**Kick-off: robot-loaded optical measuring cell**

Training workshops and small toolmakers want small machined parts measured while nobody stands by. They need one cell: a focus-variation microscope, a six-axis arm that loads it, a cabinet for the controls and an operator's desk. We build arm and instrument ourselves. Plan for 25 cells a year.

**Work**
- Parts up to 40 mm across and 80 mm tall come on the customer's holders: 54 mm square, 20 mm thick, a 20 mm spigot 44 mm long below, centring grooves underneath, a 30 by 6 mm slot in two opposite sides.
- A batch of at least three runs unattended, and any split into good and bad finds room.
- A part can be set by hand at any tilt from -10° to 80°.
- Larger work, up to 25 kg, is clamped on the table by hand and scanned over 180 by 180 mm.
- At least five objectives (M25 x 0.75, parfocal at 60 mm) change by themselves. The camera is C-mount.

**Arm**
- 5 kg at the flange, gripper and part included.
- Every joint turns 300° each way, at 150°/s or more.
- Flange to ISO 9409-1-50-4-M6. The foot fits stands in use: four M8 on a 132 mm circle.

**Place**
- Floor space 2.6 by 1.3 m with the desk, doors shut; 1.9 m high with the arm folded; 450 kg without the desk.
- 230 V, 1,300 W; air at 6 bar.
- Lathes and mills run in the same room and must not spoil a measurement.
- People work beside it without a fence. It stops at a touch, and there is a stop button on each side.
- If power or air fails, the clamped part stays clamped and the tool sinks no more than 25 mm.

Our works mills, turns, grinds, welds, bends sheet, works wood, prints plastics and assembles electronics. Suppliers cast, forge, mould, extrude, stamp and plate.

The designer's answer:

**What the brief asks of each joint**

1. At full stretch the flange is 425 + 392 + 125 = 943 mm from the shoulder axis. There 5 kg makes 46 Nm. The links, estimated at 8.4, 2.3, 1.2, 1.2 and 0.2 kg, add 55 Nm. The same sum gives:

| Axis | Needs | Has, continuous |
|---|---|---|
| Base | no weight, only acceleration | 105 Nm |
| Shoulder | 101 Nm | 105 Nm |
| Elbow | 43 Nm | 105 Nm |
| Wrist 1 | 7 Nm | 11 Nm |
| Wrist 2 | 4 Nm | 11 Nm |
| Wrist 3 | little, load on its axis | 11 Nm |

Two joint sizes cover all six.

**Keeping the arm's kicks out of the measurement**

2. One base for arm and instrument would be simplest. But the shoulder's 150 Nm peak, over feet 680 mm apart, would change the load on each of four feet by 110 N and rock the microscope. So the arm stands on an aluminium deck bolted through to the frame. The instrument has its own granite slab, 810 x 640 x 50 mm, on four rubber isolators.

3. The deck also carries three pallets of four nests: waiting, good, rejected. The farthest nest is 730 mm from the arm's axis, within reach with the tool pointing down.

**Joints that turn whole turns**

4. A cable outside a 118 mm joint needs 10.5 rad x 59 mm = 620 mm of slack for 300° each way, and it snags. So every joint is hollow, and supply and bus wires run through its middle.

5. A planetary gear with 5 arc minutes of play, in the base joint alone, would let the tool wander 1.1 mm at the farthest nest. The holder's grooves catch only 3 x tan 25° = 1.4 mm. A 100:1 strain wave gear has almost no play and leaves a bore. A 1.4 Nm motor then gives 1.4 x 100 x 0.75 = 105 Nm, and 180°/s asks 3,000 rpm.

6. For the brake, a sprung pin drops into an eight-armed steel star on the rotor. It is small and fails safe. The price is up to 45° of rotor turn before it catches, if the pin first lands on an arm, or 0.45° at the joint. Four arms would double that and let the fingertips sink 33 mm at full stretch, 8 mm too far. The star slips on a tolerance ring, which spares the gear.

7. The upper arm tube is 86 x 3 mm. At its bored ends 150 Nm gives about 10.5 MPa, and three times that at the pin hole, against 97 MPa in fatigue, so stiffness sets the size. Radial screws and one dowel join each link, and a rubber ring hides the heads.

**Bringing the part under the lens**

8. The stage moves and the head stays over it. Each axis travels 200 mm, which also carries the chuck 99 mm forward and 99 mm left of the lens for loading. With 25 kg on the table and the table 100 mm off centre, one lower rail takes 245 x (0.5 + 100/136) = 303 N from that load, shared by two MGN12 blocks. Ball screws of 2 mm lead give 2π x 0.055 x 0.9 / 0.002 = 155 N; 40 kg at 1 m/s² needs 40 N.

9. The column is 150 x 60 mm, braced sideways by two arches. The head, about 105 N, runs on crossed rollers, driven by the same 155 N screw. Its weight turns the screw with 0.03 Nm; a 0.06 Nm brake holds it.

10. The turret has six places, tilted 20° so that idle lenses swing clear. A ball plunger of 4.5 N at 43 mm asks about 0.2 Nm of the drive's 0.5 Nm.

11. The chuck sits in a cradle that tilts from -15° to 90°. A lever clamps it: 1,400 N x 0.35 x 14 mm = 7 Nm, against 3.4 Nm from the cradle's weight. Air passes through the pivot, so no hose crosses the moving joint. Springs close the chuck; air opens it.

**Cabinet and desk**

12. A welded frame would need its top machined after welding. Slotted 40 mm profile, sawn and screwed, does not, and its nuts slide to where arm and instrument need them. Girders 120 mm deep carry the bearers. A fan of 300 m³/h removes 100 W per kelvin, so 1,300 W warms the air by 13 K.

**Making 25 a year**
- Joint housings: investment cast A356, then bored. A die does not pay at 75 small housings a year. The wall round the electronics is 3.5 mm, and the seats are bored from the output end and the port.
- Lids, head shell, cap, liner and turret guard: sintered nylon, painted, with no tooling.
- Slides, fixture, column and arches: milled 6061 plate. Column seats and foot are ground.
- Shafts, flanges, foot and nests: turned.
- Panels and worktop: routed laminate. Desk: routed MDF.
- Bought: gears, motors, bearings, guides, scales, objectives, camera, gripper, chuck, slab, control box and measuring computer.

**Cables and hoses**
- 48 V runs from the control box behind an 8 A fuse to the foot, then board to board. The wrists hang on a 3 A fuse at the elbow.
- The gripper plugs into the flange by a 115 mm lead.
- Stage, focus and head leads go down a duct in the slab to the measuring computer.

**Assembly and service**
1. Screw the frame round its panels; fit controls, girders, bearers, top and deck. Set up the desk.
2. Build the instrument on its dowels, set it in its seats, wire it, close the head. Dowel and screw the pallets to the deck.
3. Build each joint on the bench. Press star and wave generator on while both shaft ends are open.
4. Bolt the foot down and add the links in order, passing each plug through.
5. Fit lids, gripper and doors; calibrate and teach.

A joint's board lies under a lid with three screws. A joint, with all beyond it, comes off with one plug pulled.

**Check against the brief**
- Parts 40 mm across, 80 mm tall: met. There is 105 mm between holder and gripper, and 106 mm under the 10x lens in focus.
- Batch of three, any split: met, four.
- Tilt: met, -15° to 90°. How near the holder the lens can come at steep tilts is to be tested.
- Table, 180 x 180 mm: 200 x 200 mm with the fixture off, but met only for surfaces 137 to 237 mm above the table, where the lens can focus. Lower work needs a riser, which isn't in the model yet. 25 kg: met on the guides, 303 N on two blocks of 3.9 kN each.
- Five objectives: met, six. M25 and C-mount: met.
- 5 kg: not shown. With the load's centre at the flange, only 4% is in hand at the shoulder, on estimated masses; the links must be weighed and the sum redone. To be tested. In the worst pose, with its centre 150 mm beyond the flange, the load alone asks 49 N x 0.25 m = 12 Nm of wrist 1, over its 11 Nm, and with the links 49 N x 1.07 m + 55 Nm = 107 Nm of the shoulder, over its 105 Nm. Heavy parts must hang straight down, if the buyer agrees, or both joints need more torque.
- 150°/s: designed for 180°/s. 300° each way: the joints are built for 360°, but the target is missed at the shoulder, where the arm meets the deck, and at the elbow, where the forearm folds against the base joint. Clearing both would take a much taller foot and a forearm on the outer side of the upper arm, neither of which the model has, so we ask the buyer whether these two may turn less. Life of the twisting wires is to be tested. There are no hard stops, so the controller must count turns.
- Flange and foot patterns: met, four M6 on 50 mm and four M8 on 132 mm. The socket under the foot also needs a 30 mm hole; whether stands in use have one is a question for the buyer.
- Floor: met, 2.33 x 1.14 m with cords. Height: met, 1.69 m.
- Mass: 390 kg estimated; to be weighed.
- Power: 48 V x 6 A + 700 + 30 + 40 = 1,058 W before supply losses and up to 10 W for the pendant. Short 12 A peaks would reach 1,346 W, over the limit, so the control box caps them at 9 A: 48 x 9 + 770 + 10 = 1,212 W, which leaves 88 W for losses; the draw from the mains and 150°/s at full load are to be tested. Shoulder and elbow lifting together need 144 Nm x 2.62 rad/s / 0.75 = 503 W, over the capped 432 W, so they must lift in turn or more slowly. Air at 6 bar: met.
- Vibration: to be tested. The front right isolator stands on laminate spanning 140 mm between rails, the softest seat of the four. Before release the isolators' natural frequency has to be worked out; a rail would stiffen that seat.
- Stop at a touch: to be tested. Contact is sensed from motor current, without torque sensors. For work without a fence, the speed beside people must be worked out from ISO/TS 15066. Stop buttons: met, one each side and one on the pendant.
- Power or air failure: the chuck stays shut. The gripper has a self-locking drive, because the stop buttons cut its supply too. Whether it keeps its hold without power is to be tested. Sinking: to be tested. At full stretch brake play alone can reach 0.00785 rad x (943 + 518 + 125) mm = 12.5 mm at the flange, and 0.00785 rad x (1,115 + 690 + 298) mm = 16.5 mm at the fingertips, 200 mm further out. Closer in it is less. Clutch slip comes on top; whether it stays within the other 8.5 mm, and the pin still drops in at full speed, is to be tested.
- Two more limits: for parts under about 41 mm tall, the head comes below the tops of the fixture's uprights, which restricts sideways travel. Surfaces less than 6 mm above the holder lie below the focus; the chuck must be raised.

design.py (build123d, millimetres) builds the pieces and their assembly, and ends with product, the parts list, where each made piece names the folder of its shop programs. Part 1 of 6:

FILE: design.py
"""Robot-loaded optical measuring cell: six-axis arm, focus-variation instrument, cabinet and desk."""

import math
from types import SimpleNamespace as Sizes

from build123d import *


# ---------------------------------------------------------------- shop standards
LEAD = 0.5  # lead-in chamfer
EDGE = 0.3  # broken edge
SLIP = 0.04  # play of a pilot, on diameter
SPIGOT = 0.1  # play of a joint's large spigots, on diameter
GEAR_PILOT = 0.03  # play of circular spline and bearing plate in their common bore, H7/h6, on diameter
RING_FIT = 0.02  # play of a bearing's outer ring in its H7 seat: it floats, or is fixed with retaining compound
BOND = 0.08  # play of a bonded seat, on diameter
PRESS = 0.03  # interference, on diameter
K5 = 0.01  # interference of a bearing on its journal, on diameter
BACKLASH = 0.1  # taken off each gear's teeth
PIN_SLOT = 2  # the second of two dowels stands in a slot that is so much longer than wide
DRILL_POINT = 0.3  # of the drill's diameter
PITCH = {2: 0.4, 2.5: 0.45, 3: 0.5, 4: 0.7, 5: 0.8, 6: 1, 8: 1.25, 10: 1.5, 12: 1.75, 16: 2}
CLEAR = {2: 2.4, 2.5: 2.9, 3: 3.4, 4: 4.5, 5: 5.5, 6: 6.6, 8: 9}
HEAD = {2: 3.8, 2.5: 4.5, 3: 5.5, 4: 7, 5: 8.5, 6: 10, 8: 13}  # ISO 4762
COUNTERBORE = {2.5: 5, 3: 6, 4: 8, 5: 10, 6: 11, 8: 15}
KEY = {2: 1.5, 2.5: 2, 3: 2.5, 4: 3, 5: 4, 6: 5, 8: 6}
SUNK_HEAD = 2.24  # ISO 10642, of the thread's diameter
BEARINGS = {  # bore, outside, width, outside of the inner ring
    "6805": (25, 37, 7, 28.8), "6803": (17, 26, 5, 19.9), "6703": (17, 23, 4, 19), "6701": (12, 18, 4, 14), "626": (6, 19, 6, 10.2)}

# ---------------------------------------------------------------- arm
ARM_X, ARM_Y = -319, 665
BASE_ANGLE, SHOULDER_ANGLE, FOREARM_ANGLE = 55, 84, 17.5  # heading; the two links' rise
SHOULDER_HEIGHT, SHOULDER_OFFSET, UPPER_ARM, FOREARM = 89.15, 135.85, 425, 392.25
WRIST_OFFSET, WRIST_STEP, FLANGE_STEP = 109.15, 94.65, 82.3
ELBOW_OFFSET = SHOULDER_OFFSET + WRIST_STEP - WRIST_OFFSET
JOINT_RANGE, JOINT_SPEED, GEAR_RATIO, PAYLOAD = 360, 180, 100, 5

# A joint's origin is where its axis (z, toward the lid) meets the axis of its side port (x). Round sizes are radii.
SEAM_GAP = 0.8  # between a housing's mouth and the piece that it turns
BLEND = 2  # between barrel and port
BAND, STRETCH = 0.8, 0.5  # depth of a flat ring's seat; how far the ring is made under it
HEAD_SINK = 0.1  # of a coupling screw under that seat
SLIDE_RING = Sizes(wall=1.5, width=4.7, play=0.1)
GASKET = Sizes(thick=2, squeezed=1.3, inset=0.3)
GEAR_SETBACK, GEAR_PROUD, GEAR_GAP, CUP_WALL = 5, 0.5, 0.05, 0.5
SEAT_LIP, END_TURNS, STATOR_LEDGE, AIR_GAP = 1.5, 2, 2, 0.5
WAVE = 1.5  # working height of a bearing's wave washer
TUBE_SHOULDER = 0.5  # of a wire tube, over the seats at its ends
RIB, RIB_ANGLES, BRAKE_ANGLE, LEAD_ANGLE, LEAD_HOLE = 8, (60, 180, 300), 120, 240, 6
SPACER = Sizes(m=3, length=18, flats=5.5, stud=5, depth=7, short=8)
STAR = Sizes(lift=2.5, thick=3, arms=8, arm=4, ring=0.5, spring=0.1)
ENCODER = Sizes(disc=8.5, hub=9, bearing=9.3, output=13.3, top=16,  # heights over the motor's back
                output_track=6, gap=4, motor_track=2.5, web=1.5)  # widths, from the wire tube outward
SOLENOID = Sizes(gap=2, length=14, width=10, height=8, ear=8, ear_x=5, ear_w=5, foot=1, pin=3, stroke=3.5, out=1.3, m=2)
BOARD = Sizes(thick=1.6, hole=3.2, notch=7, notch_depth=7)
LID_BOSS = Sizes(d=9, floor=2.5, well=6.2)


def joint_sizes(**given):
    """A joint's sizes, with the heights of its stack worked out from the output up."""
    j = Sizes(**given)
    j.journal, j.seat, j.bearing_width, j.ring = (v / k for v, k in zip(BEARINGS[j.bearing], (2, 2, 1, 2)))
    j.inner, j.band, j.lip = j.r - j.wall, j.spigot - LEAD, j.seat - 2
    j.mouth = SEAM_GAP - j.out
    j.gear_low = GEAR_SETBACK - j.out
    j.gear_top = j.gear_low + j.gear_length
    j.output_face = j.gear_low - GEAR_PROUD
    j.recess = j.output_face - j.flange_web
    j.flange_hub = j.output_face + j.race_width / 2 - 1
    j.cam_top = j.gear_top - 1
    j.shoulder = j.gear_top + j.plate
    j.web_top = j.shoulder + j.web
    j.front_bearing = j.gear_top + SEAT_LIP
    j.stator_low = j.front_bearing + j.bearing_width + 1
    j.stator_top = j.stator_low + j.stator_length
    j.roof = j.stator_top + END_TURNS
    j.back = j.roof + j.bearing_width + WAVE + SEAT_LIP
    j.board_z = j.back + SPACER.length
    j.boss_z = j.board_z + BOARD.thick + SPACER.short
    return j


LARGE = joint_sizes(
    name="Large", r=59, neck=57, out=65.15, port=SHOULDER_OFFSET - 65.15, top=72, fall=8, seam=35, slant=23, crown=10, post=48,
    wall=3.5, lid_wall=2.5, socket=52, spigot=11, spigot_wall=7, coupling_z=-5.8, dowel=(4, 10), coupling=(4, 10, 8),  # thread, length, count
    gear=55, gear_length=36, race=42, race_width=18, cup=31.5, cam=12, pilot=12,  # size 25
    gear_screws=(4, 45, 9), gear_circle=50, gear_phase=0, flange_screws=(5, 14, 8), flange_circle=36, flange_web=6,
    plate=4, web=9, pot=46, stator=42.5, stator_bore=26, stator_length=26, lead_r=34, bearing="6805",
    shaft=14, shaft_bore=9.5, cam_seat=12, tail=11, tube=8.5, tube_bore=7.5, tube_bearing="6703", star=20, star_root=15,
    board=53, board_flat=40, board_bore=8.5,
    rated=105, peak=150, amps=9)  # 1.4 Nm x 100 x 0.75; the gear bears 108 on average and 157 at starts
SMALL = joint_sizes(
    name="Small", r=39, neck=37.5, out=46.3, port=WRIST_STEP - 46.3, top=58, fall=0, seam=28, slant=18.5, crown=7, post=30,
    wall=3.5, lid_wall=2, socket=32.5, spigot=8.5, spigot_wall=5, coupling_z=-4.4, dowel=(3, 8), coupling=(3, 8, 6),
    gear=35, gear_length=28, race=26, race_width=12, cup=18, cam=8, pilot=8,  # size 14
    gear_screws=(3, 35, 6), gear_circle=31, gear_phase=30, flange_screws=(3, 10, 6), flange_circle=22, flange_web=4.5,
    plate=3, web=8, pot=28, stator=25, stator_bore=15, stator_length=16, lead_r=19.5, bearing="6803",
    shaft=9.5, shaft_bore=6.75, cam_seat=8, tail=7.5, tube=6, tube_bore=5, tube_bearing="6701", star=14.5, star_root=11,
    board=34.5, board_flat=23, board_bore=6.5,
    rated=11, peak=28, amps=2)  # the gear's limits, on average and at starts
ROOT = Sizes(  # the forearm's coupling to the elbow: 150 Nm there load its screws as they do the shoulder's
    name="Forearm", neck=SMALL.neck, socket=SMALL.socket, spigot=15, spigot_wall=6, band=LARGE.band,
    coupling_z=LARGE.coupling_z, dowel=LARGE.dowel, coupling=(4, 10, 12))
LINK = Sizes(  # the ports of shoulder and elbow, which neck down into the upper arm's tube
    name="Upper arm", neck=47.5, flare=110, flare_from=20, band=LARGE.band,
    socket=42.5, spigot=LARGE.spigot, spigot_wall=LARGE.spigot_wall, coupling_z=LARGE.coupling_z, dowel=LARGE.dowel, coupling=LARGE.coupling)

BASE_SOCKET = Sizes(m=16, pitch=1, d=22, length=14, hole=30, coil=25)  # under the foot
FOOT = Sizes(r=74.5, rim=12, floor=4, circle=66, m=8, pin=8, pin_depth=6, height=SHOULDER_HEIGHT - LARGE.out)
UPPER_TUBE = Sizes(r=43, wall=3, collar=12, lap=20, pin_angle=180)
UPPER_TUBE.length = UPPER_ARM - 2 * (LARGE.port + UPPER_TUBE.collar)
ELBOW = Sizes(face=ELBOW_OFFSET - LARGE.out, port=68, back=40, waist=50, straight=12, crown=34)
FOREARM_TUBE = Sizes(r=37.5, wall=2, collar=3, lap=15, pin_angle=90, length=FOREARM - ELBOW.port - SMALL.port - 2 * 3)
END_WALL = 2.5  # of a tube end's sleeve
TUBE_SEAT = 0.3  # bored out of a drawn tube's wall for that sleeve
TUBE_PIN = (3, 6)  # clocks the sleeve, so that the link's two axes are parallel
TOOL = Sizes(  # ISO 9409-1-50-4-M6
    height=FLANGE_STEP - SMALL.out, r=31.5, step=6.5, recess=15.75, recess_depth=6, circle=25, m=6, thread=8, pin=6, pin_depth=6,
    socket_z=22, socket_angle=-70,
    ledge=16, well=20, floor=12, board=28, board_screws=24)
M8_SOCKET = Sizes(d=8, pitch=0.5, shank=6, collar=10, proud=4, bore=5)
STRAP = Sizes(width=12, thick=2.5, eye=7, upper=((122, 240), (275, 200)), fore=((120, 150), (232, 195)))  # distance, angle
PANEL_GLAND = Sizes(m=16, pitch=1.5, thread=8, flats=19, nut=5, dome=24, mains=(440, 145), pendant=(840, 260))

AXES = ("base", "shoulder", "elbow", "wrist 1", "wrist 2", "wrist 3")
FROM_ZERO = dict(zip(AXES, (
    BASE_ANGLE - 90, -SHOULDER_ANGLE, SHOULDER_ANGLE - FOREARM_ANGLE, 90 - FOREARM_ANGLE, 90, -BASE_ANGLE)))
POSES = {
    "at the stage": (0, 0, 0, 0, 0, 0), "drawn back": (-20, 0, 5, 5, 10, 20), "over the nest": (-42.82, -5.1, 41.15, 36.05, 0, 42.82),
    "half in": (-42.82, -3.69, 44.07, 40.38, 0, 42.82), "in the nest": (-42.82, -1.97, 46.75, 44.78, 0, 42.82),
    "over the chuck": (3.95, 1.5, 0.66, 2.16, 0, -3.95), "half down": (3.95, 0.58, 5.9, 6.48, 0, -3.95), "in the chuck": (3.95, -0.02, 10.71, 10.69, 0, -3.95)}
LOADING = {"stage x": -36, "stage y": -99, "focus": 0}
MEASURING = {"stage x": 63, "stage y": 0, "focus": -32}  # the part on the optical axis, 17.5 under the lens

# ---------------------------------------------------------------- gripper and work
ADAPTER = Sizes(r=42, thick=10, pilot=4, screws=36, pin=(4, 10), pin_angle=-25)
GRIPPER = Sizes(width=92, depth=72, height=68, corner=8, jaw=(30, 22), jaw_z=-63, jaw_out=2, stroke=10, force=140, pinion=(24, 30), lamp=(-33, -20, 10), socket=(-46, -24, -24),
                cover_screws=(33, (-42, -68)))
FINGER = Sizes(head=(-17, 35), head_top=-48, head_low=-86, stem=15, toe=62, toe_top=-183, low=-199, thick=10, corner=5, screws=8,
               pin=(3, 8), pins=7)
GRIP_KEY = Sizes(length=30, width=6, height=2.5, z=-191, play=0.1)  # on each pad, in a slot of the holder
HOLDER = Sizes(side=54, thick=20, spigot=20, spigot_length=44, part=38, part_height=74, step=12, x=37, z=-203,
               corner=6, edge=2.5, flare=24, flare_height=20,
               groove=3, groove_in=13, flank=25)  # its grooves for the four rests
PALLET = Sizes(side=154, thick=20, corner=4, first=-376, pitch=252, y=177, nests=97, post=6, post_d=20, posts=((-56, 0), (56, 0), (0, -56), (0, 56)),
               pin=(6, 24), pins=36,
               filled=((0, 1, 3), (1,), (0, 1)))  # nests that hold a part, counted from the front left
NEST = Sizes(r=28, plate=12, height=25, prism_in=16, bore=10.25, seat=12.5, seat_length=12)
RESTS = {0: 10, 90: 14, 180: 10, 270: 10}  # widths, by angle: the wide one lets a holder seat one way round only

# ---------------------------------------------------------------- cabinet and desk
WIDTH, FRAME_LOW, FRAME_TOP, POST, PANEL = 1500, 70, 852, 120, 8
DEPTH = 1000
TABLE_Z = FRAME_TOP + PANEL
PROFILE = Sizes(side=40, corner=2, slot=8.3, lip=4, wide=20, knee=8, floor=14, depth=11, skin=2.5, core=6.8, void=5)  # slot 8
SLOT_NUT = Sizes(length=20, width=13, thick=6)
BRACKET = Sizes(leg=40, wall=5, width=30)
PANEL_PLAY, PANEL_HEADROOM = 0.2, 1.2  # in the slots: at each side of a panel, and over an upright one
PANEL_LAP = PROFILE.depth - PANEL_PLAY
FOOT_PLATE = Sizes(leg=200, thick=12, screw=170)
LEVELLER = Sizes(d=80, pad=12, bell=20, m=16, length=80, at=(49, 49))  # at: from the corner
VENTS = Sizes(x=280, z=290, rows=8, pitch=30, slot=(260, 11))  # air inlets in the rear panel
FAN = Sizes(x=-470, z=640, flange=255, thick=6, cut_out=223, corner=8, screws=119, d=200, depth=90, hub=70, wall=3, louvres=15)  # slots too narrow for a finger
GIRDER = Sizes(spread=105)  # each side of the arm's foot
DECK = Sizes(left=-646, right=252, back=850, notch_x=-90, notch_y=340, thick=10, corner=5)
DECK_Z = TABLE_Z + DECK.thick
DOOR = Sizes(gap=3, width=618, low=116, height=690, cap=4, opens=180)
HINGE = Sizes(r=6, out=6.5, screws=(-250, 0, 250), short_screws=(-11, 11), leaf=4, gap=1, reach=32, short=40, pin=6, pin_length=60, washer=1.6)
LATCH = Sizes(left=-15, right=47, z=455, height=78, thick=16, corner=10, lock=18, screws=26)
LOCK_ROD = Sizes(width=10, thick=5, lap=12, tail=15, throw=20, shoulder=1.5, turn=180, pinion=13, case=(-14, 20), case_thick=10, foot=-310)  # behind the right door
CATCH = Sizes(x=45, length=60, reach=30, drop=52, thick=8, screws=15, strike=(30, 18, 1.5))
VALVE = Sizes(x=220, plate=(60, 110, 4), drop=40, screws=15, body=(40, 60, 36), port=15)
STOP_BUTTON = Sizes(y=100, z=660, m=22, pitch=1.5, barrel=36, bezel=30, head=40, height=30, wall=5, well=44, nut=(27, 5))
EARTH = Sizes(x=120, foot=10, flats=13, collar=5, m=6, stud=10, lug=1, washer=(6.4, 11, 0.7), nut=(10, 5.2))
CONTROL_BOX = Sizes(size=(475, 268, 423), at=(-380, 560), row=3, sockets={
    "arm": "M17 4", "spare": "M8 4", "pendant": "M17 12", "mains": "C13", "link": "RJ45", "valve": "M8 3",
    "left stop": "M8 4", "right stop": "M8 4", "stop out": "M8 4"})
SERVER = Sizes(size=(200, 490, 440), at=(330, 480), row=3, sockets={
    "camera": "USB-A", "lamp": "M8 4", "turret": "M8 8", "focus motor": "M8 4", "focus scale": "D-sub 9", "brake": "M8 3",
    "stage y motor": "M8 4", "stage y scale": "D-sub 9", "stage x motor": "M8 4", "stage x scale": "D-sub 9",
    "video": "HDMI", "joystick": "USB-A", "link": "RJ45", "mains": "C13", "home": "M8 3", "stop in": "M8 4"})
MAINS_STRIP = Sizes(size=(300, 50, 60), at=(50, 640), ear=(18, 24, 6), row=4, sockets={
    "box": "C13", "controller": "C13", "monitor": "C13", "fan": "C13"})
PENDANT = Sizes(size=(330, 230, 45), screen=(246, 184), stop=(140, -60), stop_d=30, stop_height=26)
HANGER = Sizes(y=560, z=560, width=160, wall=6, back=(-95, 150), lip=20, play=1, hook=(30, 76), screws=(-35, 120))  # the pendant's, on the left panel
SOCKET_PITCH = 55
SOCKETS = {"M8": (8, 8, 7), "M17": (17, 17, 10), "C13": (25, 17, 17), "RJ45": (12, 9, 13), "USB-A": (13, 6, 12), "USB-C": (9, 3.5, 6.5),
           "HDMI": (15, 6, 9), "D-sub": (18, 9, 6)}  # width, height, depth
DESK = Sizes(left=827, front=150, width=670, depth=550, height=1039, board=18, top=25, overhang=6, glide=6, shelf=877, bottom=104, plinth_back=12)
GLIDE = Sizes(length=40, inset=22)
DOWEL = Sizes(d=8, length=30, face=11, edge=21, inset=60)
MONITOR = Sizes(x=1243, y=520, width=538, height=316, low=66, thick=24, bezel=17, chin=22, neck=116, foot=(250, 190, 14), hump=(400, 220, 30))
KEYBOARD = Sizes(x=1132, y=300, width=465, depth=160, front=14, back=24, pitch=19, key=15, rise=6)
MOUSE = Sizes(x=1400, y=290, width=62, length=112, height=38)
JOYSTICK = Sizes(x=885, y=435, r=50, dome=36, knob=23, height=58)

# ---------------------------------------------------------------- instrument: its origin is on the optical axis, on the slab
INSTRUMENT_X, INSTRUMENT_Y = 326, 585
ISOLATOR = Sizes(d=70, height=24, seat=2, m=8, stud=14, x=340, y=(-165, 355))
SLAB = Sizes(width=810, front=-225, back=415, thick=50, bevel=3, sink=16, duct=(0, 350), duct_d=44,
             pin=(8, 16), column_pins=((-32, 265), (32, 265)), stage_pins=((-140, 0), (140, 0)))
ARCH = Sizes(
    y=255, thick=40, corner=5.2, screws=(295, 375),
    outer=((75, 574), (198, 548), (300, 474), (391, 312), (420, 131), (415, 64), (402, 0)),  # three arcs
    inner=((266, 0), (289, 88), (295, 180), (276, 310), (218, 405), (152, 455), (75, 484)),
    windows=(((141, 549), (141, 480), (270, 480), (212, 522)),  # a fourth point bows the last side
             ((172, 464), (287, 464), (278, 354), (234, 414)),
             ((299, 452), (290, 329), (372, 329), (341, 392)),
             ((378, 314), (289, 314), (403, 190), (394, 252)),
             ((303, 286), (402, 174), (313, 174), (311, 230)),
             ((313, 159), (399, 159), (297, 48), (309, 104)),
             ((404, 146), (283, 17), (392, 17), (402, 82))))
COLUMN = Sizes(width=150, front=235, back=295, height=720, corner=2, slide_z=540, channel_end=195, run_out=(20, 1), screws=((-55, 250), (55, 250), (-55, 280), (55, 280)))
COLUMN_COVER = Sizes(width=88, low=4, top=345, thick=1.5, screws=(20, 325))
TIE_PLATE = Sizes(width=240, height=54, thick=10, z=526, rows=14, screws=(-102, -45, 45, 102))
STAGE = Sizes(side=320, depth=260, base=44, saddle=38, table=12, table_width=330, corner=4, bevel=1, travel=200, x=-63, screws=140, grid=50)
HOOD = Sizes(half=95, thick=1.5, radius=1.5, low=1.5, screws=72, screw_z=5, play=0.5)  # the way cover that shuts base and saddle
SKIRT = Sizes(length=260, thick=10, height=15, gap=2, screws=(-110, 0, 110))  # under the table, before and behind the saddle
SADDLE_DEPTH = STAGE.depth - 2 * (SKIRT.thick + SKIRT.gap)
FOCUS_TRAVEL = 100
# A slide's origin lies in its middle, WAY.wall under the face of its bed, x along the travel
WAY = Sizes(length=260, width=15, height=18, relief=3.5, shoulder=3, channel=17, roller=4, screws=(-120, -40, 40, 120), m=4, grip=9, wall=13, gauge=65)  # of the focus
PRELOAD = Sizes(m=5, screw=8)
TUB = Sizes(end=154, half=106, ledge=5, floor=2, lane=(53, 83), shoulder=-5.5, bay=-108, duct=20, gland_y=-48, gland_z=-10.5, rider=16)  # in stage base and saddle
RAIL = Sizes(length=290, width=12, height=8, race=5.5, ball=1, pitch=25, holes=11, sink=4.5, gauge=68, seat=-7)  # MGN12
RUNNER = Sizes(length=34.7, width=27, low=3, top=13, holes=(15, 20), thread=4, x=26)  # MGN12C, two on a rail
SHOE = Sizes(half=44, thick=5.5, corner=2, wing=(96.5, 104.5), screws=38, grip=7, recess=1, arm=22, arm_end=-25.5, throat=9)
TROUGH = Sizes(half=26, floor=-19, end=146, corner=9)
DRIVE = Sizes(  # NEMA 11, holes 23 apart
    axis=-3, motor=28, motor_length=38, face=-113, holes=23, pilot=22, screw=8, lead=2, journal=6, end=127,
    block=10, block_half=24, block_top=12, block_screws=19.5, nut=15, nut_length=20, nut_flange=4, nut_screws=11.5, nut_x=8, lead_box=(10, 7, 14),
    rated=150, peak=210, speed=25)  # 0.055 Nm running and 0.075 at rest, through the 2 mm lead at 0.9
SCALE = Sizes(length=230, width=6, thick=1, head=(36, 8, 13), y=-30.5, screws=12, lead_z=2, tapes=(-79, -141), groove=(250, 8))
BRAKE = Sizes(length=16, disc=20, hub=10, shaft=5, flat=0.5)
CARRIAGE = Sizes(width=200, length=290, thick=14)
SHELF = Sizes(z=452, thick=12, front=-80, tongue=45, beam=20, screws=(90, 190))
GUSSET = Sizes(x=80, thick=10, length=150, height=170, land=20, screws=(30, 140))
HEAD_SHELL = Sizes(half=112, nose=-95, cheek=-45, back=232, wall=3, corner=6, top=696, top_nose=631, low_nose=490, low_cheek=446, low=353, screws=(20, 170))
CAP = Sizes(top=760, nose=697, low=620, play=0.3, rim=7, rib=34, recess=1.5, screw_z=670, boss=4, vents=(130, 140, 4))
LINER = Sizes(wall=2.5, front_top=500, back=216, screws=((-90, -20), (90, -20), (-45, 190), (45, 190)))
TURRET = Sizes(tilt=20, shoulder=397, circle=32, r=48, flat=19.5, top=14, teeth=100, module=1, face=5, places=6, detent=43)
SPOT_FACE = Sizes(d=28, depth=1.2)  # a flat seat in the turret's cone for each objective's shoulder
CARRIER = Sizes(r=55, gap=1, boss=5, lobe=15, beam=14, motor_angle=36, screws=((-38, -20), (38, -20), (-34, 12)))
GUARD = Sizes(play=0.3, wall=2.2, floor=8, gap=1, cup=6.5, screws=(90, 200, 340), screw_z=22)  # round the turret's gear and pinion
PINION = Sizes(teeth=18, bore=3, flat=1, hub=5, hub_length=6, m=3, screw=4)
TURRET_MOTOR = Sizes(d=16, length=36, m=4, screw=6, screw_z=7)
DETENT = Sizes(m=6, length=14, ball=3.5, dimple=2)
SPINDLE = Sizes(pilot=8, pilot_length=12, bearings=(-5, 8), spacer=2, m=5, thread=8.5, nut=(8, 4.7))
HOME = Sizes(r=37, angle=300, m=5, pitch=0.5, length=12, magnet=(3, 2))  # the turret's Hall switch
OBJECTIVE = Sizes(thread=25, pitch=0.75, thread_length=4.5, parfocal=60, working=17.5, d=27, length=50, nose=8, lens=10)  # CFI60 mount
SPLITTER = Sizes(side=50, cube=20, seat=15, well=32, screws=19)
# The tube's length puts the camera's sensor, 17.526 behind the C-mount's shoulder, in the focus of the tube lens.
OPTIC_TUBE = Sizes(r=17, flange=32, flange_thick=6, pilot=4, bore=10, length=145.5, lens=22, lens_thick=6, thread=25.4, pitch=0.794, thread_length=6)  # C-mount
CAMERA = Sizes(side=44, height=42, relief=2.5)
LAMP = Sizes(d=34, length=60, fins=6, thread=20.32, pitch=0.706, thread_length=4.5)  # RMS thread
UPRIGHT = Sizes(x=130, thick=21, foot=85, pivot=165, r=23, shoulder=40)
TIE_BAR = Sizes(width=20, height=38, screws=105, pin=(6, 12))
TYPE_PLATE = Sizes(width=170, height=22, thick=1.5, corner=3, z=22, screws=72)
CRADLE = Sizes(low=59, thick=18, half=55, cheek=12, washer=1.6, gusset=(52, 50, 103), gusset_thick=10, gusset_screws=(12, 38), tilt=(-15, 90),
               trunnion=10, pivot=25, stop=8, stop_r=22, disc=40, hose_hole=16, front_taps=((-16, 4), (14, 6), (44, 4)))  # x and thread, for work stops
UNION = Sizes(d=16, head=22, head_length=3, stud=11, groove=(11, 4), seal=(13.5, 1.5), seal_groove=2, seals=6.5, washer=(8.4, 24, 2))  # the left trunnion
INDEX = Sizes(y=28, z=122, m=10, pitch=1, flats=12, collar=5, neck=17, knob=12, top=28, pin=5, depth=5, stroke=6)  # the plunger that sets the cradle level
CHUCK = Sizes(r=54, neck=24, height=23, prism=14, prism_r=30, prism_length=20, taper=10, body=(-77, 110), body_depth=84, body_height=19, screws=44)
LEVER = Sizes(hub=24, width=17, thread=13, length=76)
AIR = Sizes(z=72, d=11, length=20, m=5, bore=2.5, spout=(9, 16, 12), port=7, gallery=8.5, plug=10)  # spout, gallery and plug

# ---------------------------------------------------------------- wiring
CLIP = Sizes(side=16, height=8, length=10)
CABLE = Sizes(arm=6.9, gripper=3.6, motor=3.6, scale=3, pair=2.8, usb=4, mains=5.7, inlet=7.1, data=5.5, pendant=6.3, hose=4)  # diameters
HOSE_LOOP = ((-232, 280), (-170, 355))  # behind the fixture, for the stage's travel
PENDANT_COIL = Sizes(r=130, turns=4.25, pitch=9)  # its 4 m of free cable, on the hanger's hook
BRAID = 0.6  # adds to a bundle's diameter
SLIDE_LEADS = round(CABLE.motor + CABLE.scale + BRAID, 1)
FREE = {  # lengths between ends and holds, in the order of each harness's runs
    "Large motor": [56], "Large brake": [53], "Small motor": [64], "Small brake": [39], "robot cable": [560], "base bus": [250], "shoulder bus": [208],
    "elbow bus": [450], "wrist 1 bus": [575], "wrist 2 bus": [173], "wrist 3 bus": [163], "tool bus": [151], "tool socket": [20],
    "gripper lead": [115],
    "stage x": [52, 61, 95, 65, 305, 175, 525, 330, 395], "stage y": [68, 61, 76, 26, 108, 515, 330, 335],
    "focus": [160, 61, 62, 180, 160, 530, 530, 295, 290, 305], "head": [225, 135, 205, 325, 240, 440, 290, 530, 285, 265, 265, 425], "home switch": [145],
    "mains cord": [455, 270], "earth": [790], "control box cord": [685], "controller cord": [425], "fan cord": [935], "link": [870], "pendant": [4000, 570],
    "left stop lead": [700, 465], "right stop lead": [700, 890, 525], "stop link": [800],
    "valve lead": [735], "air supply": [485, 585], "chuck hose": [570, 400], "cradle hose": [90],
    "desk": [420, 410, 460, 1320, 505, 370, 335]}


# ================================================================ sketches and features
def outline(points, plane=Plane.XY):
    """A closed sketch through (u, v), (u, v, chamfer) or (u, v, 0, radius)."""
    corners, rounds = [], []
    for before, here, after in zip([points[-1], *points[:-1]], points, [*points[1:], points[0]]):
        at = Vector(here[:2])
        if len(here) == 3 and here[2]:
            corners += [at + (Vector(other[:2]) - at).normalized() * here[2] for other in (before, after)]
        else:
            corners.append(at)
            rounds += [(at, here[3])] if len(here) == 4 else []
    if sum(a.cross(b).Z for a, b in zip(corners, corners[1:] + corners[:1])) < 0:
        corners.reverse()
    with BuildSketch(plane) as sketch:
        Polygon(*[(c.X, c.Y) for c in corners], align=None)
        for at, radius in rounds:
            fillet(sketch.vertices().sort_by_distance(at)[0], radius)
    return sketch.sketch


def half_section(*points):
    """Half a section about z, as (radius, z)."""
    return outline(points, Plane.XZ)


def ring_section(bore, r, low, top, chamfer=0):
    return half_section((bore, low, chamfer), (r, low, chamfer), (r, top, chamfer), (bore, top, chamfer))


def oblong(u0, u1, v0, v1, radius=0, plane=Plane.XY):
    with BuildSketch(plane) as sketch:
        with Locations(((u0 + u1) / 2, (v0 + v1) / 2)):
            if radius:
                RectangleRounded(abs(u1 - u0), abs(v1 - v0), radius)
            else:
                Rectangle(abs(u1 - u0), abs(v1 - v0))
    return sketch.sketch


def centred(width, depth, radius=0, plane=Plane.XY):
    return oblong(-width / 2, width / 2, -depth / 2, depth / 2, radius, plane)


def discs(r, spots=((0, 0),), plane=Plane.XY):
    with BuildSketch(plane) as sketch:
        with Locations(*spots):
            Circle(r)
    return sketch.sketch


def pin_slot(d, spot, plane):
    """For a dowel whose fellow lies toward y from it."""
    with BuildSketch(plane) as sketch:
        with Locations(spot):
            SlotOverall(d + PIN_SLOT, d, rotation=90)
    return sketch.sketch


def hexagon(flats, plane=Plane.XY):
    with BuildSketch(plane) as sketch:
        RegularPolygon(flats / 2, 6, major_radius=False)
    return sketch.sketch


def spur_gear(teeth, module, plane=Plane.XY):
    """Involute teeth of 20 degrees, the first on +x."""
    pitch = teeth * module / 2
    base, tip, root = pitch * cos(20), pitch + module, pitch - 1.25 * module
    involute = lambda r: math.degrees(math.tan(math.acos(base / r)) - math.acos(base / r))
    half = lambda r: 90 / teeth - math.degrees(BACKLASH / 2 / pitch) + involute(pitch) - involute(max(r, base))
    start = max(base, root)
    with BuildSketch(plane) as sketch:
        with BuildLine():
            for k in range(teeth):
                spot = lambda r, side, tooth=k: polar(r, tooth * 360 / teeth + side * half(r))
                for side in (-1, 1):
                    ThreePointArc(*[spot(r, side) for r in (start, (start + tip) / 2, tip)])
                    if root < base:
                        Line(spot(root, side), spot(base, side))
                Line(spot(tip, -1), spot(tip, 1))
                Line(spot(root, 1), spot(root, -1, k + 1))
        make_face()
    return sketch.sketch


def sin(angle):
    return math.sin(math.radians(angle))


def cos(angle):
    return math.cos(math.radians(angle))


def tan(angle):
    return math.tan(math.radians(angle))


def polar(r, angle):
    return r * cos(angle), r * sin(angle)


def circle(r, count, phase=0):
    return [polar(r, phase + k * 360 / count) for k in range(count)]


def corners(x, y):
    return [(-x, -y), (x, -y), (x, y), (-x, y)]


def level(z):
    return Plane.XY.offset(z)


def across(x):
    """Sketch plane (y, z) that extrudes toward +x."""
    return Plane.YZ.offset(x)


def frontal(y):
    """Sketch plane (x, z) that extrudes toward -y."""
    return Plane.XZ.offset(-y)


# The mouth of a hole is a place whose z points out of the metal.
UP, DOWN, RIGHT, LEFT, FRONT, REAR = Rot(0, 0, 0), Rot(180, 0, 0), Rot(0, 90, 0), Rot(0, -90, 0), Rot(90, 0, 0), Rot(-90, 0, 0)
X, Y, Z = Vector(1, 0, 0), Vector(0, 1, 0), Vector(0, 0, 1)


def frame_at(origin, x, z):
    return Plane(origin, x_dir=x, z_dir=z).location


def within(frame, places):
    return [frame.inverse() * place for place in places]


def above(spots, z):
    return [Pos(x, y, z) for x, y in spots]


def below(spots, z):
    return [Pos(x, y, z) * DOWN for x, y in spots]


def radial(r, z, count):
    return [Rot(0, 0, (k + 0.5) * 360 / count) * Pos(r, 0, z) * RIGHT for k in range(count)]


def sunk(mouths, depth):
    return [mouth * Pos(0, 0, -depth) for mouth in mouths]


def hole(body, mouths, wall, **callout):
    """Cuts a hole whose wall is (radius, z) at each mouth, and enters it in the piece's hole table."""
    if not hasattr(body, "holes"):
        body.holes, body.blank = [], body.part
    body.holes += [Sizes(at=mouth.position, along=-mouth.z_axis.direction, **callout) for mouth in mouths]
    with BuildPart(mode=Mode.PRIVATE) as cutter:
        revolve(half_section((0, 0), *wall), Axis.Z)
    with Locations(*mouths):
        add(cutter.part, mode=Mode.SUBTRACT)


def hole_end(d, depth, blind):
    return [(d / 2, -depth), (0, -depth - blind * DRILL_POINT * d)]


def drill(body, mouths, d, depth, blind=False):
    hole(body, mouths, [(d / 2, 0), *hole_end(d, depth, blind)], kind="drill", d=d, depth=depth, blind=blind)


def ream(body, mouths, d, depth, blind=False):
    pilot, deep = round((d - 0.2) * 20) / 20, depth + blind
    end = [(d / 2, -depth), (pilot / 2, -depth), *hole_end(pilot, deep, True)] if blind else hole_end(d, depth, False)
    hole(body, mouths, [(d / 2, 0), *end], kind="ream", d=pilot, depth=deep, blind=blind, size=d, length=depth)


def tap(body, mouths, m, depth, blind=True, pitch=None):
    pitch = pitch or PITCH[m]
    core, deep = round((m - pitch) * 20 + 0.01) / 20, depth + blind * 3 * pitch
    end = [(m / 2, -depth), (core / 2, -depth), *hole_end(core, deep, True)] if blind else hole_end(m, depth, False)
    hole(body, mouths, [(m / 2, 0), *end], kind="tap", d=core, depth=deep, blind=blind, size=m, length=depth, pitch=pitch)


def counterbore(body, mouths, m, depth, sink):
    d, wide = CLEAR[m], COUNTERBORE[m]
    wall = [(wide / 2, 0), (wide / 2, -sink), (d / 2, -sink), *hole_end(d, depth, False)]
    hole(body, mouths, wall, kind="counterbore", d=d, depth=depth, blind=False, size=wide, length=sink)


def countersink(body, mouths, m, depth, under=EDGE):
    """Takes an ISO 10642 head, so far under the face."""
    d, wide = CLEAR[m], SUNK_HEAD * m + 2 * under
    wall = [(wide / 2, 0), (d / 2, (d - wide) / 2), *hole_end(d, depth, False)]
    hole(body, mouths, wall, kind="countersink", d=d, depth=depth, blind=False, size=wide)


def lead_in(body, mouths, d, size):
    """Chamfers the mouth of a reamed hole."""
    hole(body, mouths, [(d / 2 + size, 0), (d / 2 - LEAD, -size - LEAD), (0, -size - LEAD)], kind="countersink", d=d - 2 * LEAD, depth=size + LEAD, blind=True, size=d + 2 * size)


def finished(body):
    """The piece, with its hole table and its shape before drilling."""
    piece = body.part
    piece.holes, piece.blank = getattr(body, "holes", []), getattr(body, "blank", None)
    return piece


# ================================================================ standard parts
def make_cap_screw(m, length):
    tip, head = min(0.12 * m, 0.6), HEAD[m] / 2
    with BuildPart() as body:
        revolve(half_section((0, -length), (m / 2, -length, tip), (m / 2, 0), (head, 0), (head, m, m / 10), (0, m)), Axis.Z)
        extrude(hexagon(KEY[m], level(m)), -0.55 * m, mode=Mode.SUBTRACT)
    return body.part


def make_sunk_screw(m, length):
    head = SUNK_HEAD * m / 2
    with BuildPart() as body:
        revolve(half_section((0, -length), (m / 2, -length, m / 10), (m / 2, m / 2 - head), (head, 0), (0, 0)), Axis.Z)
        extrude(hexagon(0.65 * m), -0.44 * m, mode=Mode.SUBTRACT)
    return body.part


def make_set_screw(m, length):
    with BuildPart() as body:
        revolve(half_section((0, -length), (m / 2, -length, 0.12 * m), (m / 2, 0), (0, 0)), Axis.Z)
        extrude(hexagon(m / 2), -m / 2, mode=Mode.SUBTRACT)
    return body.part


def make_nut(m, flats, height):
    with BuildPart() as body:
        extrude(hexagon(flats), height)
        drill(body, [DOWN], m, height)
    return body.part


def make_pin(d, length):
    with BuildPart() as body:
        revolve(half_section((0, 0), (d / 2, 0, d / 10), (d / 2, length, d / 10), (0, length)), Axis.Z)
    return body.part


def make_washer(bore, outside, thick):
    with BuildPart() as body:
        revolve(ring_section(bore / 2, outside / 2, 0, thick), Axis.Z)
    return body.part


def make_o_ring(bore, cord):
    with BuildPart() as body:
        Torus((bore + cord) / 2, cord / 2)
    return body.part


def ball_track(r, width):
    return [(r, 0), (r, width / 2 - LEAD), (r + EDGE, width / 2 - LEAD), (r + EDGE, width / 2 + LEAD), (r, width / 2 + LEAD), (r, width)]


def make_inner_ring(number):
    bore, _, width, ring = BEARINGS[number]
    with BuildPart() as body:
        revolve(half_section((bore / 2, 0), *ball_track(ring / 2, width), (bore / 2, width)), Axis.Z)
    return body.part


def make_outer_ring(number):
    _, outside, width, ring = BEARINGS[number]
    with BuildPart() as body:
        revolve(half_section(*ball_track(ring / 2 + GEAR_GAP, width), (outside / 2, width, EDGE), (outside / 2, 0, EDGE)), Axis.Z)
    return body.part


def socket_room(mouth, plug):
    width, height, depth = SOCKETS[plug.split()[0]]
    with BuildPart() as room:
        extrude(discs(width / 2, plane=Plane(mouth)) if width == height else centred(width, height, 1, Plane(mouth)), -depth)
        extrude(centred(width / 2, height / 4, plane=Plane(mouth)), -depth, mode=Mode.SUBTRACT)  # the contacts
    return room.part


def make_gland(bore, g):
    with BuildPart() as body:
        revolve(half_section((0, -g.thread), (g.m / 2, -g.thread, LEAD), (g.m / 2, 0), (g.flats / 2 - EDGE, 0), (g.flats / 2 - EDGE, g.dome, 0, 3), (0, g.dome)), Axis.Z)
        extrude(hexagon(g.flats), g.nut)
        drill(body, [Pos(0, 0, g.dome)], bore, g.dome + g.thread)
    return body.part


# ================================================================ arm: housings and covers
def lid_seam(j):
    return Plane(Pos(0, 0, j.seam) * Rot(0, -j.slant, 0))


def port_face(distance):
    return Pos(distance, 0, 0) * RIGHT


def coupling_mouths(j, face):
    """The ring of radial screws round a socket, under its flat ring."""
    return [face * mouth for mouth in radial(j.neck - BAND, j.coupling_z, j.coupling[2])]


def dowel_mouth(j, face, r):
    """Between two of those screws a radial dowel fixes the joint's zero."""
    count = j.coupling[2]
    return face * Rot(0, 0, count // 4 * 360 / count) * Pos(r, 0, j.coupling_z) * RIGHT


def drill_socket(body, j, face):
    countersink(body, coupling_mouths(j, face), j.coupling[0], j.neck - j.socket, HEAD_SINK)
    ream(body, [dowel_mouth(j, face, j.neck - BAND)], j.dowel[0], j.neck - j.socket)


def socket_rim(j, z):
    """Half section of a socket's rim, from the outside in."""
    return [(j.neck, z - j.band, EDGE), (j.neck - BAND, z - j.band), (j.neck - BAND, z), (j.socket, z, LEAD)]


def spigot_rim(j, z):
    """Half section of a spigot below its shoulder, from the inside out."""
    r = j.socket - SPIGOT / 2
    return [(j.socket - j.spigot_wall, z - j.spigot, LEAD), (r, z - j.spigot, LEAD), (r, z)]


def drill_spigot(body, j, z):
    tap(body, radial(j.socket, z + j.coupling_z, j.coupling[2]), j.coupling[0], j.spigot_wall + LEAD, blind=False)
    ream(body, [dowel_mouth(j, Pos(0, 0, z), j.socket)], j.dowel[0] + SLIP, j.spigot_wall + LEAD)


def port_outside(j, face, stock):
    """Half section about x of a side port."""
    return outline([(0, 0), (0, j.neck), (face - j.band, j.neck), (face - j.band, j.neck - BAND), (face + stock, j.neck - BAND), (face + stock, 0)])


def port_flare(port, face):
    """Half section about x of the hollow curve by which a narrow port grows out of its barrel."""
    end = face - port.band
    rise = port.flare - math.sqrt(port.flare ** 2 - (end - port.flare_from) ** 2)
    with BuildSketch() as sketch:
        with BuildLine():
            Polyline((port.flare_from, port.neck + rise), (port.flare_from, 0), (end, 0), (end, port.neck))
            RadiusArc((end, port.neck), (port.flare_from, port.neck + rise), port.flare)
        make_face()
    return sketch.sketch


def port_socket(j, face):
    floor = face - j.spigot - EDGE
    return outline([(floor, 0), (floor, j.socket), (face - LEAD, j.socket), (face, j.socket + LEAD), (face, 0)])


def blend_edges(body, far):
    """Where a side port runs into its barrel."""
    return [e for e in body.edges() if e.geom_type == GeomType.BSPLINE and e.center().X < far]


def housing_skin(j, port, stock=0):
    with BuildPart() as body:
        revolve(half_section((0, j.mouth), (j.neck, j.mouth), (j.r, j.mouth + SEAM_GAP + j.out - j.neck - 2 * BLEND - 1), (j.r, j.top), (0, j.top)), Axis.Z)
        with BuildSketch():
            add(port_outside(port, j.port, stock))
            if port is LINK:
                add(port_flare(port, j.port))
        revolve(axis=Axis.X)
        fillet(blend_edges(body, j.port), BLEND / 2)
        if stock:
            extrude(discs(j.neck, plane=level(j.mouth)), -stock)
        split(bisect_by=lid_seam(j), keep=Keep.BOTTOM)
        extrude(discs(j.inner, plane=level(j.shoulder)), j.back + stock - j.shoulder)  # the motor's pot stands up into the lid
    return body.part


def drive_bore(j):
    """Half section of the seats of gear, stator and rear bearing, from the mouth in."""
    ledge, lip_z, seat = j.stator - STATOR_LEDGE, j.back - SEAT_LIP, j.seat + RING_FIT / 2
    return [(j.gear + LEAD, j.mouth), (j.gear, j.mouth + LEAD), (j.gear, j.shoulder), (j.stator + LEAD, j.shoulder), (j.stator, j.shoulder + LEAD),
            (j.stator, j.stator_top), (ledge, j.stator_top), (ledge, j.roof), (seat + LEAD, j.roof), (seat, j.roof + LEAD),
            (seat, lip_z), (j.lip, lip_z), (j.lip, j.back)]


def wiring_room(j, stock=0, top=None):
    """The room round and over the motor's pot, less three ribs."""
    back, top = j.back + stock, top or j.top
    with BuildPart() as body:
        revolve(half_section((0, back), (j.pot, back), (j.pot, j.web_top, 0, 1), (j.inner, j.web_top, 0, 1), (j.inner, top), (0, top)), Axis.Z)
        for angle in RIB_ANGLES:
            extrude(oblong(j.stator, j.r, -RIB / 2, RIB / 2, plane=level(back).rotated((0, 0, angle))), j.shoulder - back, mode=Mode.SUBTRACT)
    return body.part


def port_room(j, port, end):
    """The cored way from the port to the wiring room."""
    with BuildPart() as body:
        extrude(discs(port.socket - 1, plane=across(0)), end)
        revolve(half_section((0, j.mouth), (j.r - LEAD, j.mouth), (j.r - LEAD, j.web_top + 2), (j.inner, j.web_top + 2), (j.inner, j.top), (0, j.top)), Axis.Z, mode=Mode.SUBTRACT)
    return body.part


def posts(j):
    return [polar(j.post, angle) for angle in RIB_ANGLES]


def gear_spots(j):
    return circle(j.gear_circle, j.gear_screws[2], j.gear_phase)


def flange_spots(j):
    return circle(j.flange_circle, j.flange_screws[2])


def solenoid_place(j):
    return Rot(0, 0, BRAKE_ANGLE) * Pos(j.star + SOLENOID.gap, 0, j.back)


def solenoid_ears():
    return [(SOLENOID.ear_x, side * SOLENOID.ear) for side in (-1, 1)]


def make_housing(j, port):
    """port: the sizes of the coupling in its side port."""
    with BuildPart() as body:
        add(housing_skin(j, port))
        revolve(half_section((0, j.mouth), *drive_bore(j), (0, j.back)), Axis.Z, mode=Mode.SUBTRACT)
        add(wiring_room(j), mode=Mode.SUBTRACT)
        add(port_room(j, port, j.port), mode=Mode.SUBTRACT)
        revolve(port_socket(port, j.port), Axis.X, mode=Mode.SUBTRACT)
        tap(body, below(gear_spots(j), j.shoulder), j.gear_screws[0], j.web + 1, blind=False)
        tap(body, above(posts(j), j.back), SPACER.m, SPACER.stud + 1)
        tap(body, [solenoid_place(j) * ear for ear in above(solenoid_ears(), 0)], SOLENOID.m, 2 * SOLENOID.m)
        drill(body, above([polar(j.lead_r, LEAD_ANGLE)], j.back), LEAD_HOLE, j.back - j.roof)
        drill_socket(body, port, port_face(j.port))
    return finished(body)


def lid_skin(j, wall=0):
    """Its top falls away from the port."""
    with BuildPart() as body:
        extrude(discs(j.r - wall, plane=level(j.mouth)), 2 * j.top)
        split(bisect_by=Plane(Pos(j.r, 0, j.top) * Rot(0, -j.fall, 0)).offset(-wall), keep=Keep.BOTTOM)
        fillet(body.faces().sort_by(Axis.Z)[-1].edges(), j.crown - wall)
    return body.part


def make_lid(j):
    with BuildPart() as body:
        add(lid_skin(j))
        with BuildPart(mode=Mode.SUBTRACT):
            add(lid_skin(j, j.lid_wall))
            extrude(discs(LID_BOSS.d / 2, posts(j), level(j.boss_z)), j.top, mode=Mode.SUBTRACT)
        split(bisect_by=lid_seam(j).offset(GASKET.squeezed), keep=Keep.TOP)
        extrude(discs(LID_BOSS.well / 2, posts(j), level(j.boss_z + LID_BOSS.floor)), j.top, mode=Mode.SUBTRACT)
        drill(body, below(posts(j), j.boss_z), CLEAR[SPACER.m], LID_BOSS.floor)
    return finished(body)


def make_lid_gasket(j):
    outside, inside = j.r - GASKET.inset, j.inner + GASKET.inset
    with BuildPart() as body:
        with BuildSketch():
            Ellipse(outside / cos(j.slant), outside)
            Ellipse(inside / cos(j.slant), inside, mode=Mode.SUBTRACT)
        extrude(amount=GASKET.thick)
    return finished(body)


def make_flat_ring(j):
    with BuildPart() as body:  # at its free size; stretched over the coupling screws it stands a little proud
        revolve(ring_section(j.neck - BAND - STRETCH, j.neck, -j.band, -EDGE), Axis.Z)
    return finished(body)


def make_slide_ring(j):
    with BuildPart() as body:
        bore, rim = j.gear - SLIDE_RING.wall, j.gear - SLIDE_RING.play
        revolve(half_section((bore, 0), (rim, 0), (rim, SLIDE_RING.width, EDGE), (bore, SLIDE_RING.width)), Axis.Z)
    return finished(body)


# ================================================================ arm: inside a joint
def make_output_flange(j):
    rim, bore, hub = j.gear - SLIDE_RING.wall + PRESS, j.tube, j.flange_hub
    with BuildPart() as body:
        revolve(half_section(
            (bore, j.recess, EDGE), (j.socket - j.spigot_wall, j.recess), *spigot_rim(j, -j.out), (rim, -j.out), (rim, j.output_face, EDGE),
            (j.pilot - SLIP / 2, j.output_face), (j.pilot - SLIP / 2, hub, LEAD), (bore, hub, EDGE / 2)), Axis.Z)
        drill(body, above(flange_spots(j), j.output_face), CLEAR[j.flange_screws[0]], j.flange_web)
        drill_spigot(body, j, -j.out)
    return finished(body)


def make_wire_tube(j):
    """Pressed into the output flange up to one shoulder; the other takes its bearing and encoder ring."""
    seat, journal, r = j.tube + PRESS / 2, j.tube + K5 / 2, j.tube + TUBE_SHOULDER
    neck, top = j.back + ENCODER.bearing, j.back + ENCODER.top
    with BuildPart() as body:
        revolve(half_section((j.tube_bore, j.recess, EDGE), (seat, j.recess, EDGE), (seat, j.flange_hub), (r, j.flange_hub), (r, neck),
                             (journal, neck), (journal, top, EDGE), (j.tube_bore, top, EDGE)), Axis.Z)
    return finished(body)


def make_bearing_plate(j):
    rim, hub, seat, top = j.gear - GEAR_PILOT / 2, j.seat + 3, j.seat + RING_FIT / 2, j.front_bearing + j.bearing_width
    with BuildPart() as body:
        revolve(half_section(
            (j.lip, j.gear_top), (rim, j.gear_top, EDGE), (rim, j.shoulder, LEAD), (hub, j.shoulder), (hub, top, EDGE),
            (seat, top, LEAD), (seat, j.front_bearing), (j.lip, j.front_bearing)), Axis.Z)
        drill(body, above(gear_spots(j), j.shoulder), CLEAR[j.gear_screws[0]], j.plate)
    return finished(body)


def rotor_shaft_section(j, stock=0):
    """The brake star lies on the shoulder between rear journal and tail. stock: left on the four seats for grinding."""
    low, top, star = j.cam_top - j.cam, j.back + ENCODER.hub, j.back + STAR.lift
    cam, tail, journal = (r + stock for r in (j.cam_seat + PRESS / 2, j.tail + PRESS / 2, j.journal + K5 / 2))
    front, collar = j.front_bearing + j.bearing_width, j.stator_top - END_TURNS
    return half_section(
        (j.shaft_bore, low), (cam, low, EDGE), (cam, j.cam_top), (journal, j.cam_top, 0.2), (journal, front), (j.shaft, front, EDGE),
        (j.shaft, collar), (j.shaft + 1, collar), (j.shaft + 1, j.stator_top), (j.shaft, j.stator_top), (j.shaft, j.roof),
        (journal, j.roof), (journal, star, 0.2), (tail, star), (tail, top, EDGE), (j.shaft_bore, top))


def make_rotor_shaft(j):
    with BuildPart() as body:
        revolve(rotor_shaft_section(j), Axis.Z)
    return finished(body)


def make_brake_star(j):
    with BuildPart() as body:
        with BuildSketch() as sketch:
            with PolarLocations(j.star / 2, STAR.arms):
                Rectangle(j.star, STAR.arm)
            Circle(j.star, mode=Mode.INTERSECT)
            Circle(j.star_root)
            fillet(sketch.vertices(), 1)
        extrude(amount=STAR.thick)
        ream(body, [Pos(0, 0, STAR.thick)], 2 * (j.tail + STAR.ring), STAR.thick)
    return finished(body)


def make_drive_board(j):
    with BuildPart() as body:
        extrude(discs(j.board), BOARD.thick)
        extrude(oblong(j.board_flat, j.r, -j.r, j.r), BOARD.thick, mode=Mode.SUBTRACT)  # way for the port's wires
        for angle in (BRAKE_ANGLE, LEAD_ANGLE):
            notch = oblong(j.board - BOARD.notch_depth, j.r, -BOARD.notch / 2, BOARD.notch / 2, 2, Plane.XY.rotated((0, 0, angle)))
            extrude(notch, BOARD.thick, mode=Mode.SUBTRACT)
        extrude(discs(j.board_bore), BOARD.thick, mode=Mode.SUBTRACT)
        drill(body, above(posts(j), BOARD.thick), BOARD.hole, BOARD.thick)
    return finished(body)


def roller_track(j, r):
    middle, roller = j.gear_low + j.race_width / 2, j.race_width / 6
    return [(r, middle - roller), (r + roller, middle), (r, middle + roller)]


def make_gear_outer_race(j):
    m, top = j.gear_screws[0], j.gear_low + j.race_width
    with BuildPart() as body:
        revolve(half_section((j.race, j.gear_low), *roller_track(j, j.race), (j.race, top), (j.gear - SLIP / 2, top), (j.gear - SLIP / 2, j.gear_low)), Axis.Z)
        counterbore(body, below(gear_spots(j), j.gear_low), m, j.race_width, m + LEAD)
    return body.part


def make_gear_inner_race(j):
    r, floor, top = j.race - GEAR_GAP, j.output_face + j.race_width / 2, j.gear_low + j.race_width - LEAD
    with BuildPart() as body:
        revolve(half_section((j.pilot, j.output_face, LEAD), (r, j.output_face), *roller_track(j, r), (r, top), (j.cup + 1, top), (j.cup + 1, floor), (j.pilot, floor)), Axis.Z)
        tap(body, below(flange_spots(j), j.output_face), j.flange_screws[0], j.flange_screws[1] - j.flange_web + 2)
    return body.part


def make_circular_spline(j):
    low, teeth, rim = j.gear_low + j.race_width, j.cam_top - j.cam, j.gear - GEAR_PILOT / 2
    with BuildPart() as body:  # 202 teeth
        revolve(half_section((j.race, low), (rim, low), (rim, j.gear_top, LEAD), (j.cup + GEAR_GAP, j.gear_top), (j.cup + GEAR_GAP, teeth), (j.race, teeth)), Axis.Z)
        drill(body, above(gear_spots(j), j.gear_top), CLEAR[j.gear_screws[0]], j.gear_top - low)
    return body.part

def make_flexspline(j):
    low, boss, bore = j.output_face + j.race_width / 2, 0.65 * j.cup, j.tube + TUBE_SHOULDER + LEAD
    with BuildPart() as body:  # 200 teeth
        revolve(half_section(
            (bore, low), (boss, low), (boss, low + 2), (j.cup, low + 2, 0, 1.5), (j.cup, j.cam_top), (j.cup - CUP_WALL, j.cam_top),
            (j.cup - CUP_WALL, low + 2 + CUP_WALL, 0, 1), (boss, low + 2 + CUP_WALL), (boss, low + 4), (bore, low + 4)), Axis.Z)
    return body.part


def make_wave_generator(j):
    rim, low = j.cup - CUP_WALL - GEAR_GAP, j.cam_top - j.cam
    with BuildPart() as body:  # cam and thin ball bearing
        revolve(ring_section(j.cam_seat, rim, low, j.cam_top), Axis.Z)
        for z in (low, j.cam_top - 1):
            revolve(ring_section(0.78 * rim, 0.93 * rim, z, z + 1), Axis.Z, mode=Mode.SUBTRACT)
    return body.part


def make_stator(j):
    with BuildPart() as body:
        revolve(ring_section(j.stator_bore, j.stator - BOND / 2, j.stator_low, j.stator_top, LEAD), Axis.Z)
    return body.part


def make_rotor(j):
    with BuildPart() as body:
        revolve(ring_section(j.shaft + BOND / 2, j.stator_bore - AIR_GAP, j.stator_low + END_TURNS, j.stator_top - END_TURNS, EDGE), Axis.Z)
    return body.part


def make_bearing_spring(j):
    return make_washer(2 * j.lip, 2 * j.seat - 1, WAVE)


def make_tolerance_ring(j):
    return make_washer(2 * j.tail, 2 * (j.tail + STAR.ring + STAR.spring), STAR.thick)


def make_motor_encoder_ring(j):
    """Its hub is the seat of the wire tube's bearing. Its track stands on a sunk steel web, well away from the output's ring."""
    e, seat = ENCODER, (BEARINGS[j.tube_bearing][1] + RING_FIT) / 2
    low, bore, hub = STAR.lift + STAR.thick, j.tail + (PRESS + RING_FIT) / 2, j.star_root - LEAD
    inside = j.tube + e.output_track + e.gap
    rim, web = inside + e.motor_track, e.disc + e.web
    steps = ((bore, low), (hub, low), (hub, e.disc), (rim, e.disc), (rim, e.top), (inside, e.top),
             (inside, web), (hub, web), (hub, e.output), (seat, e.output), (seat, e.hub), (bore, e.hub))
    with BuildPart() as body:
        revolve(half_section(*[(r, j.back + z) for r, z in steps]), Axis.Z)
    return body.part


def make_output_encoder_ring(j):
    hub, r, low, top = BEARINGS[j.tube_bearing][3] / 2, j.tube + ENCODER.output_track, j.back + ENCODER.output, j.back + ENCODER.top
    bore = j.tube + (K5 + RING_FIT) / 2
    with BuildPart() as body:
        revolve(half_section((bore, low), (hub, low), (hub, low + LEAD), (r, low + LEAD), (r, top), (bore, top)), Axis.Z)
    return body.part


def make_solenoid():
    s = SOLENOID
    with BuildPart() as body:
        extrude(oblong(0, s.length, -s.width / 2, s.width / 2), s.height)
        extrude(oblong(s.ear_x - s.ear_w / 2, s.ear_x + s.ear_w / 2, -s.ear - s.ear_w / 2, s.ear + s.ear_w / 2, 2), s.foot)
        drill(body, above(solenoid_ears(), s.foot), CLEAR[s.m], s.foot)
        drill(body, [Pos(0, 0, s.height / 2) * LEFT], s.pin + 0.1, s.length - 2)
    return body.part


def make_brake_pin():
    s = SOLENOID
    with BuildPart() as body:
        extrude(discs(s.pin / 2, [(0, s.height / 2)], across(-s.out)), s.out + s.length - 2)
    return body.part


def make_spacer(length):
    with BuildPart() as body:
        extrude(hexagon(SPACER.flats), length)
        extrude(discs(SPACER.m / 2), -SPACER.stud)
        drill(body, [Pos(0, 0, length)], SPACER.m, SPACER.depth)
    return body.part


# ================================================================ arm: foot, tubes, elbow and tool flange
def foot_section():
    f, j = FOOT, LARGE
    floor, room = f.height - j.spigot - EDGE, j.socket - 5
    return half_section((0, 0), (f.r, 0, LEAD), (f.r, f.rim, 1), (j.neck, f.rim), *socket_rim(j, f.height), (j.socket, floor),
                        (room, floor), (room, f.floor), (0, f.floor))


def make_arm_foot():
    f, j = FOOT, LARGE
    round_pin, second_pin = circle(f.circle, 2, 90)
    with BuildPart() as body:
        revolve(foot_section(), Axis.Z)
        extrude(pin_slot(f.pin + SLIP, second_pin, Plane.XY), f.pin_depth + 1, mode=Mode.SUBTRACT)
        drill(body, above(circle(f.circle, 4, 45), f.rim), f.m + 0.5, f.rim)
        ream(body, above([round_pin], f.rim), f.pin + SLIP, f.rim)
        tap(body, [DOWN], BASE_SOCKET.m, f.floor, blind=False, pitch=BASE_SOCKET.pitch)
        drill_socket(body, j, Pos(0, 0, f.height))
    return finished(body)


BASE_PLUG = Pos(0, 0, BASE_SOCKET.length)


def make_base_socket():
    s = BASE_SOCKET
    with BuildPart() as body:
        revolve(half_section((0, -FOOT.floor), (s.m / 2, -FOOT.floor, EDGE), (s.m / 2, 0), (s.d / 2, 0), (s.d / 2, s.length, LEAD), (0, s.length)), Axis.Z)
        add(socket_room(BASE_PLUG, "M17"), mode=Mode.SUBTRACT)
    return body.part


def tube_pin_mouth(tube, r, z):
    return Rot(0, 0, tube.pin_angle) * Pos(r, 0, z) * RIGHT


def tube_seat(tube):
    """The bored end of a tube, as (radius, depth)."""
    bore, deep = tube.r - tube.wall, tube.lap + LEAD
    return [(bore + TUBE_SEAT + LEAD, 0), (bore + TUBE_SEAT, LEAD), (bore + TUBE_SEAT, deep), (bore, deep)]


def make_tube(tube):
    seat = tube_seat(tube)
    with BuildPart() as body:
        revolve(half_section(*seat[::-1], (tube.r, 0), (tube.r, tube.length), *[(r, tube.length - z) for r, z in seat]), Axis.Z)
        ream(body, [tube_pin_mouth(tube, tube.r, z) for z in (tube.lap / 2, tube.length - tube.lap / 2)], TUBE_PIN[0], tube.wall)
    return finished(body)
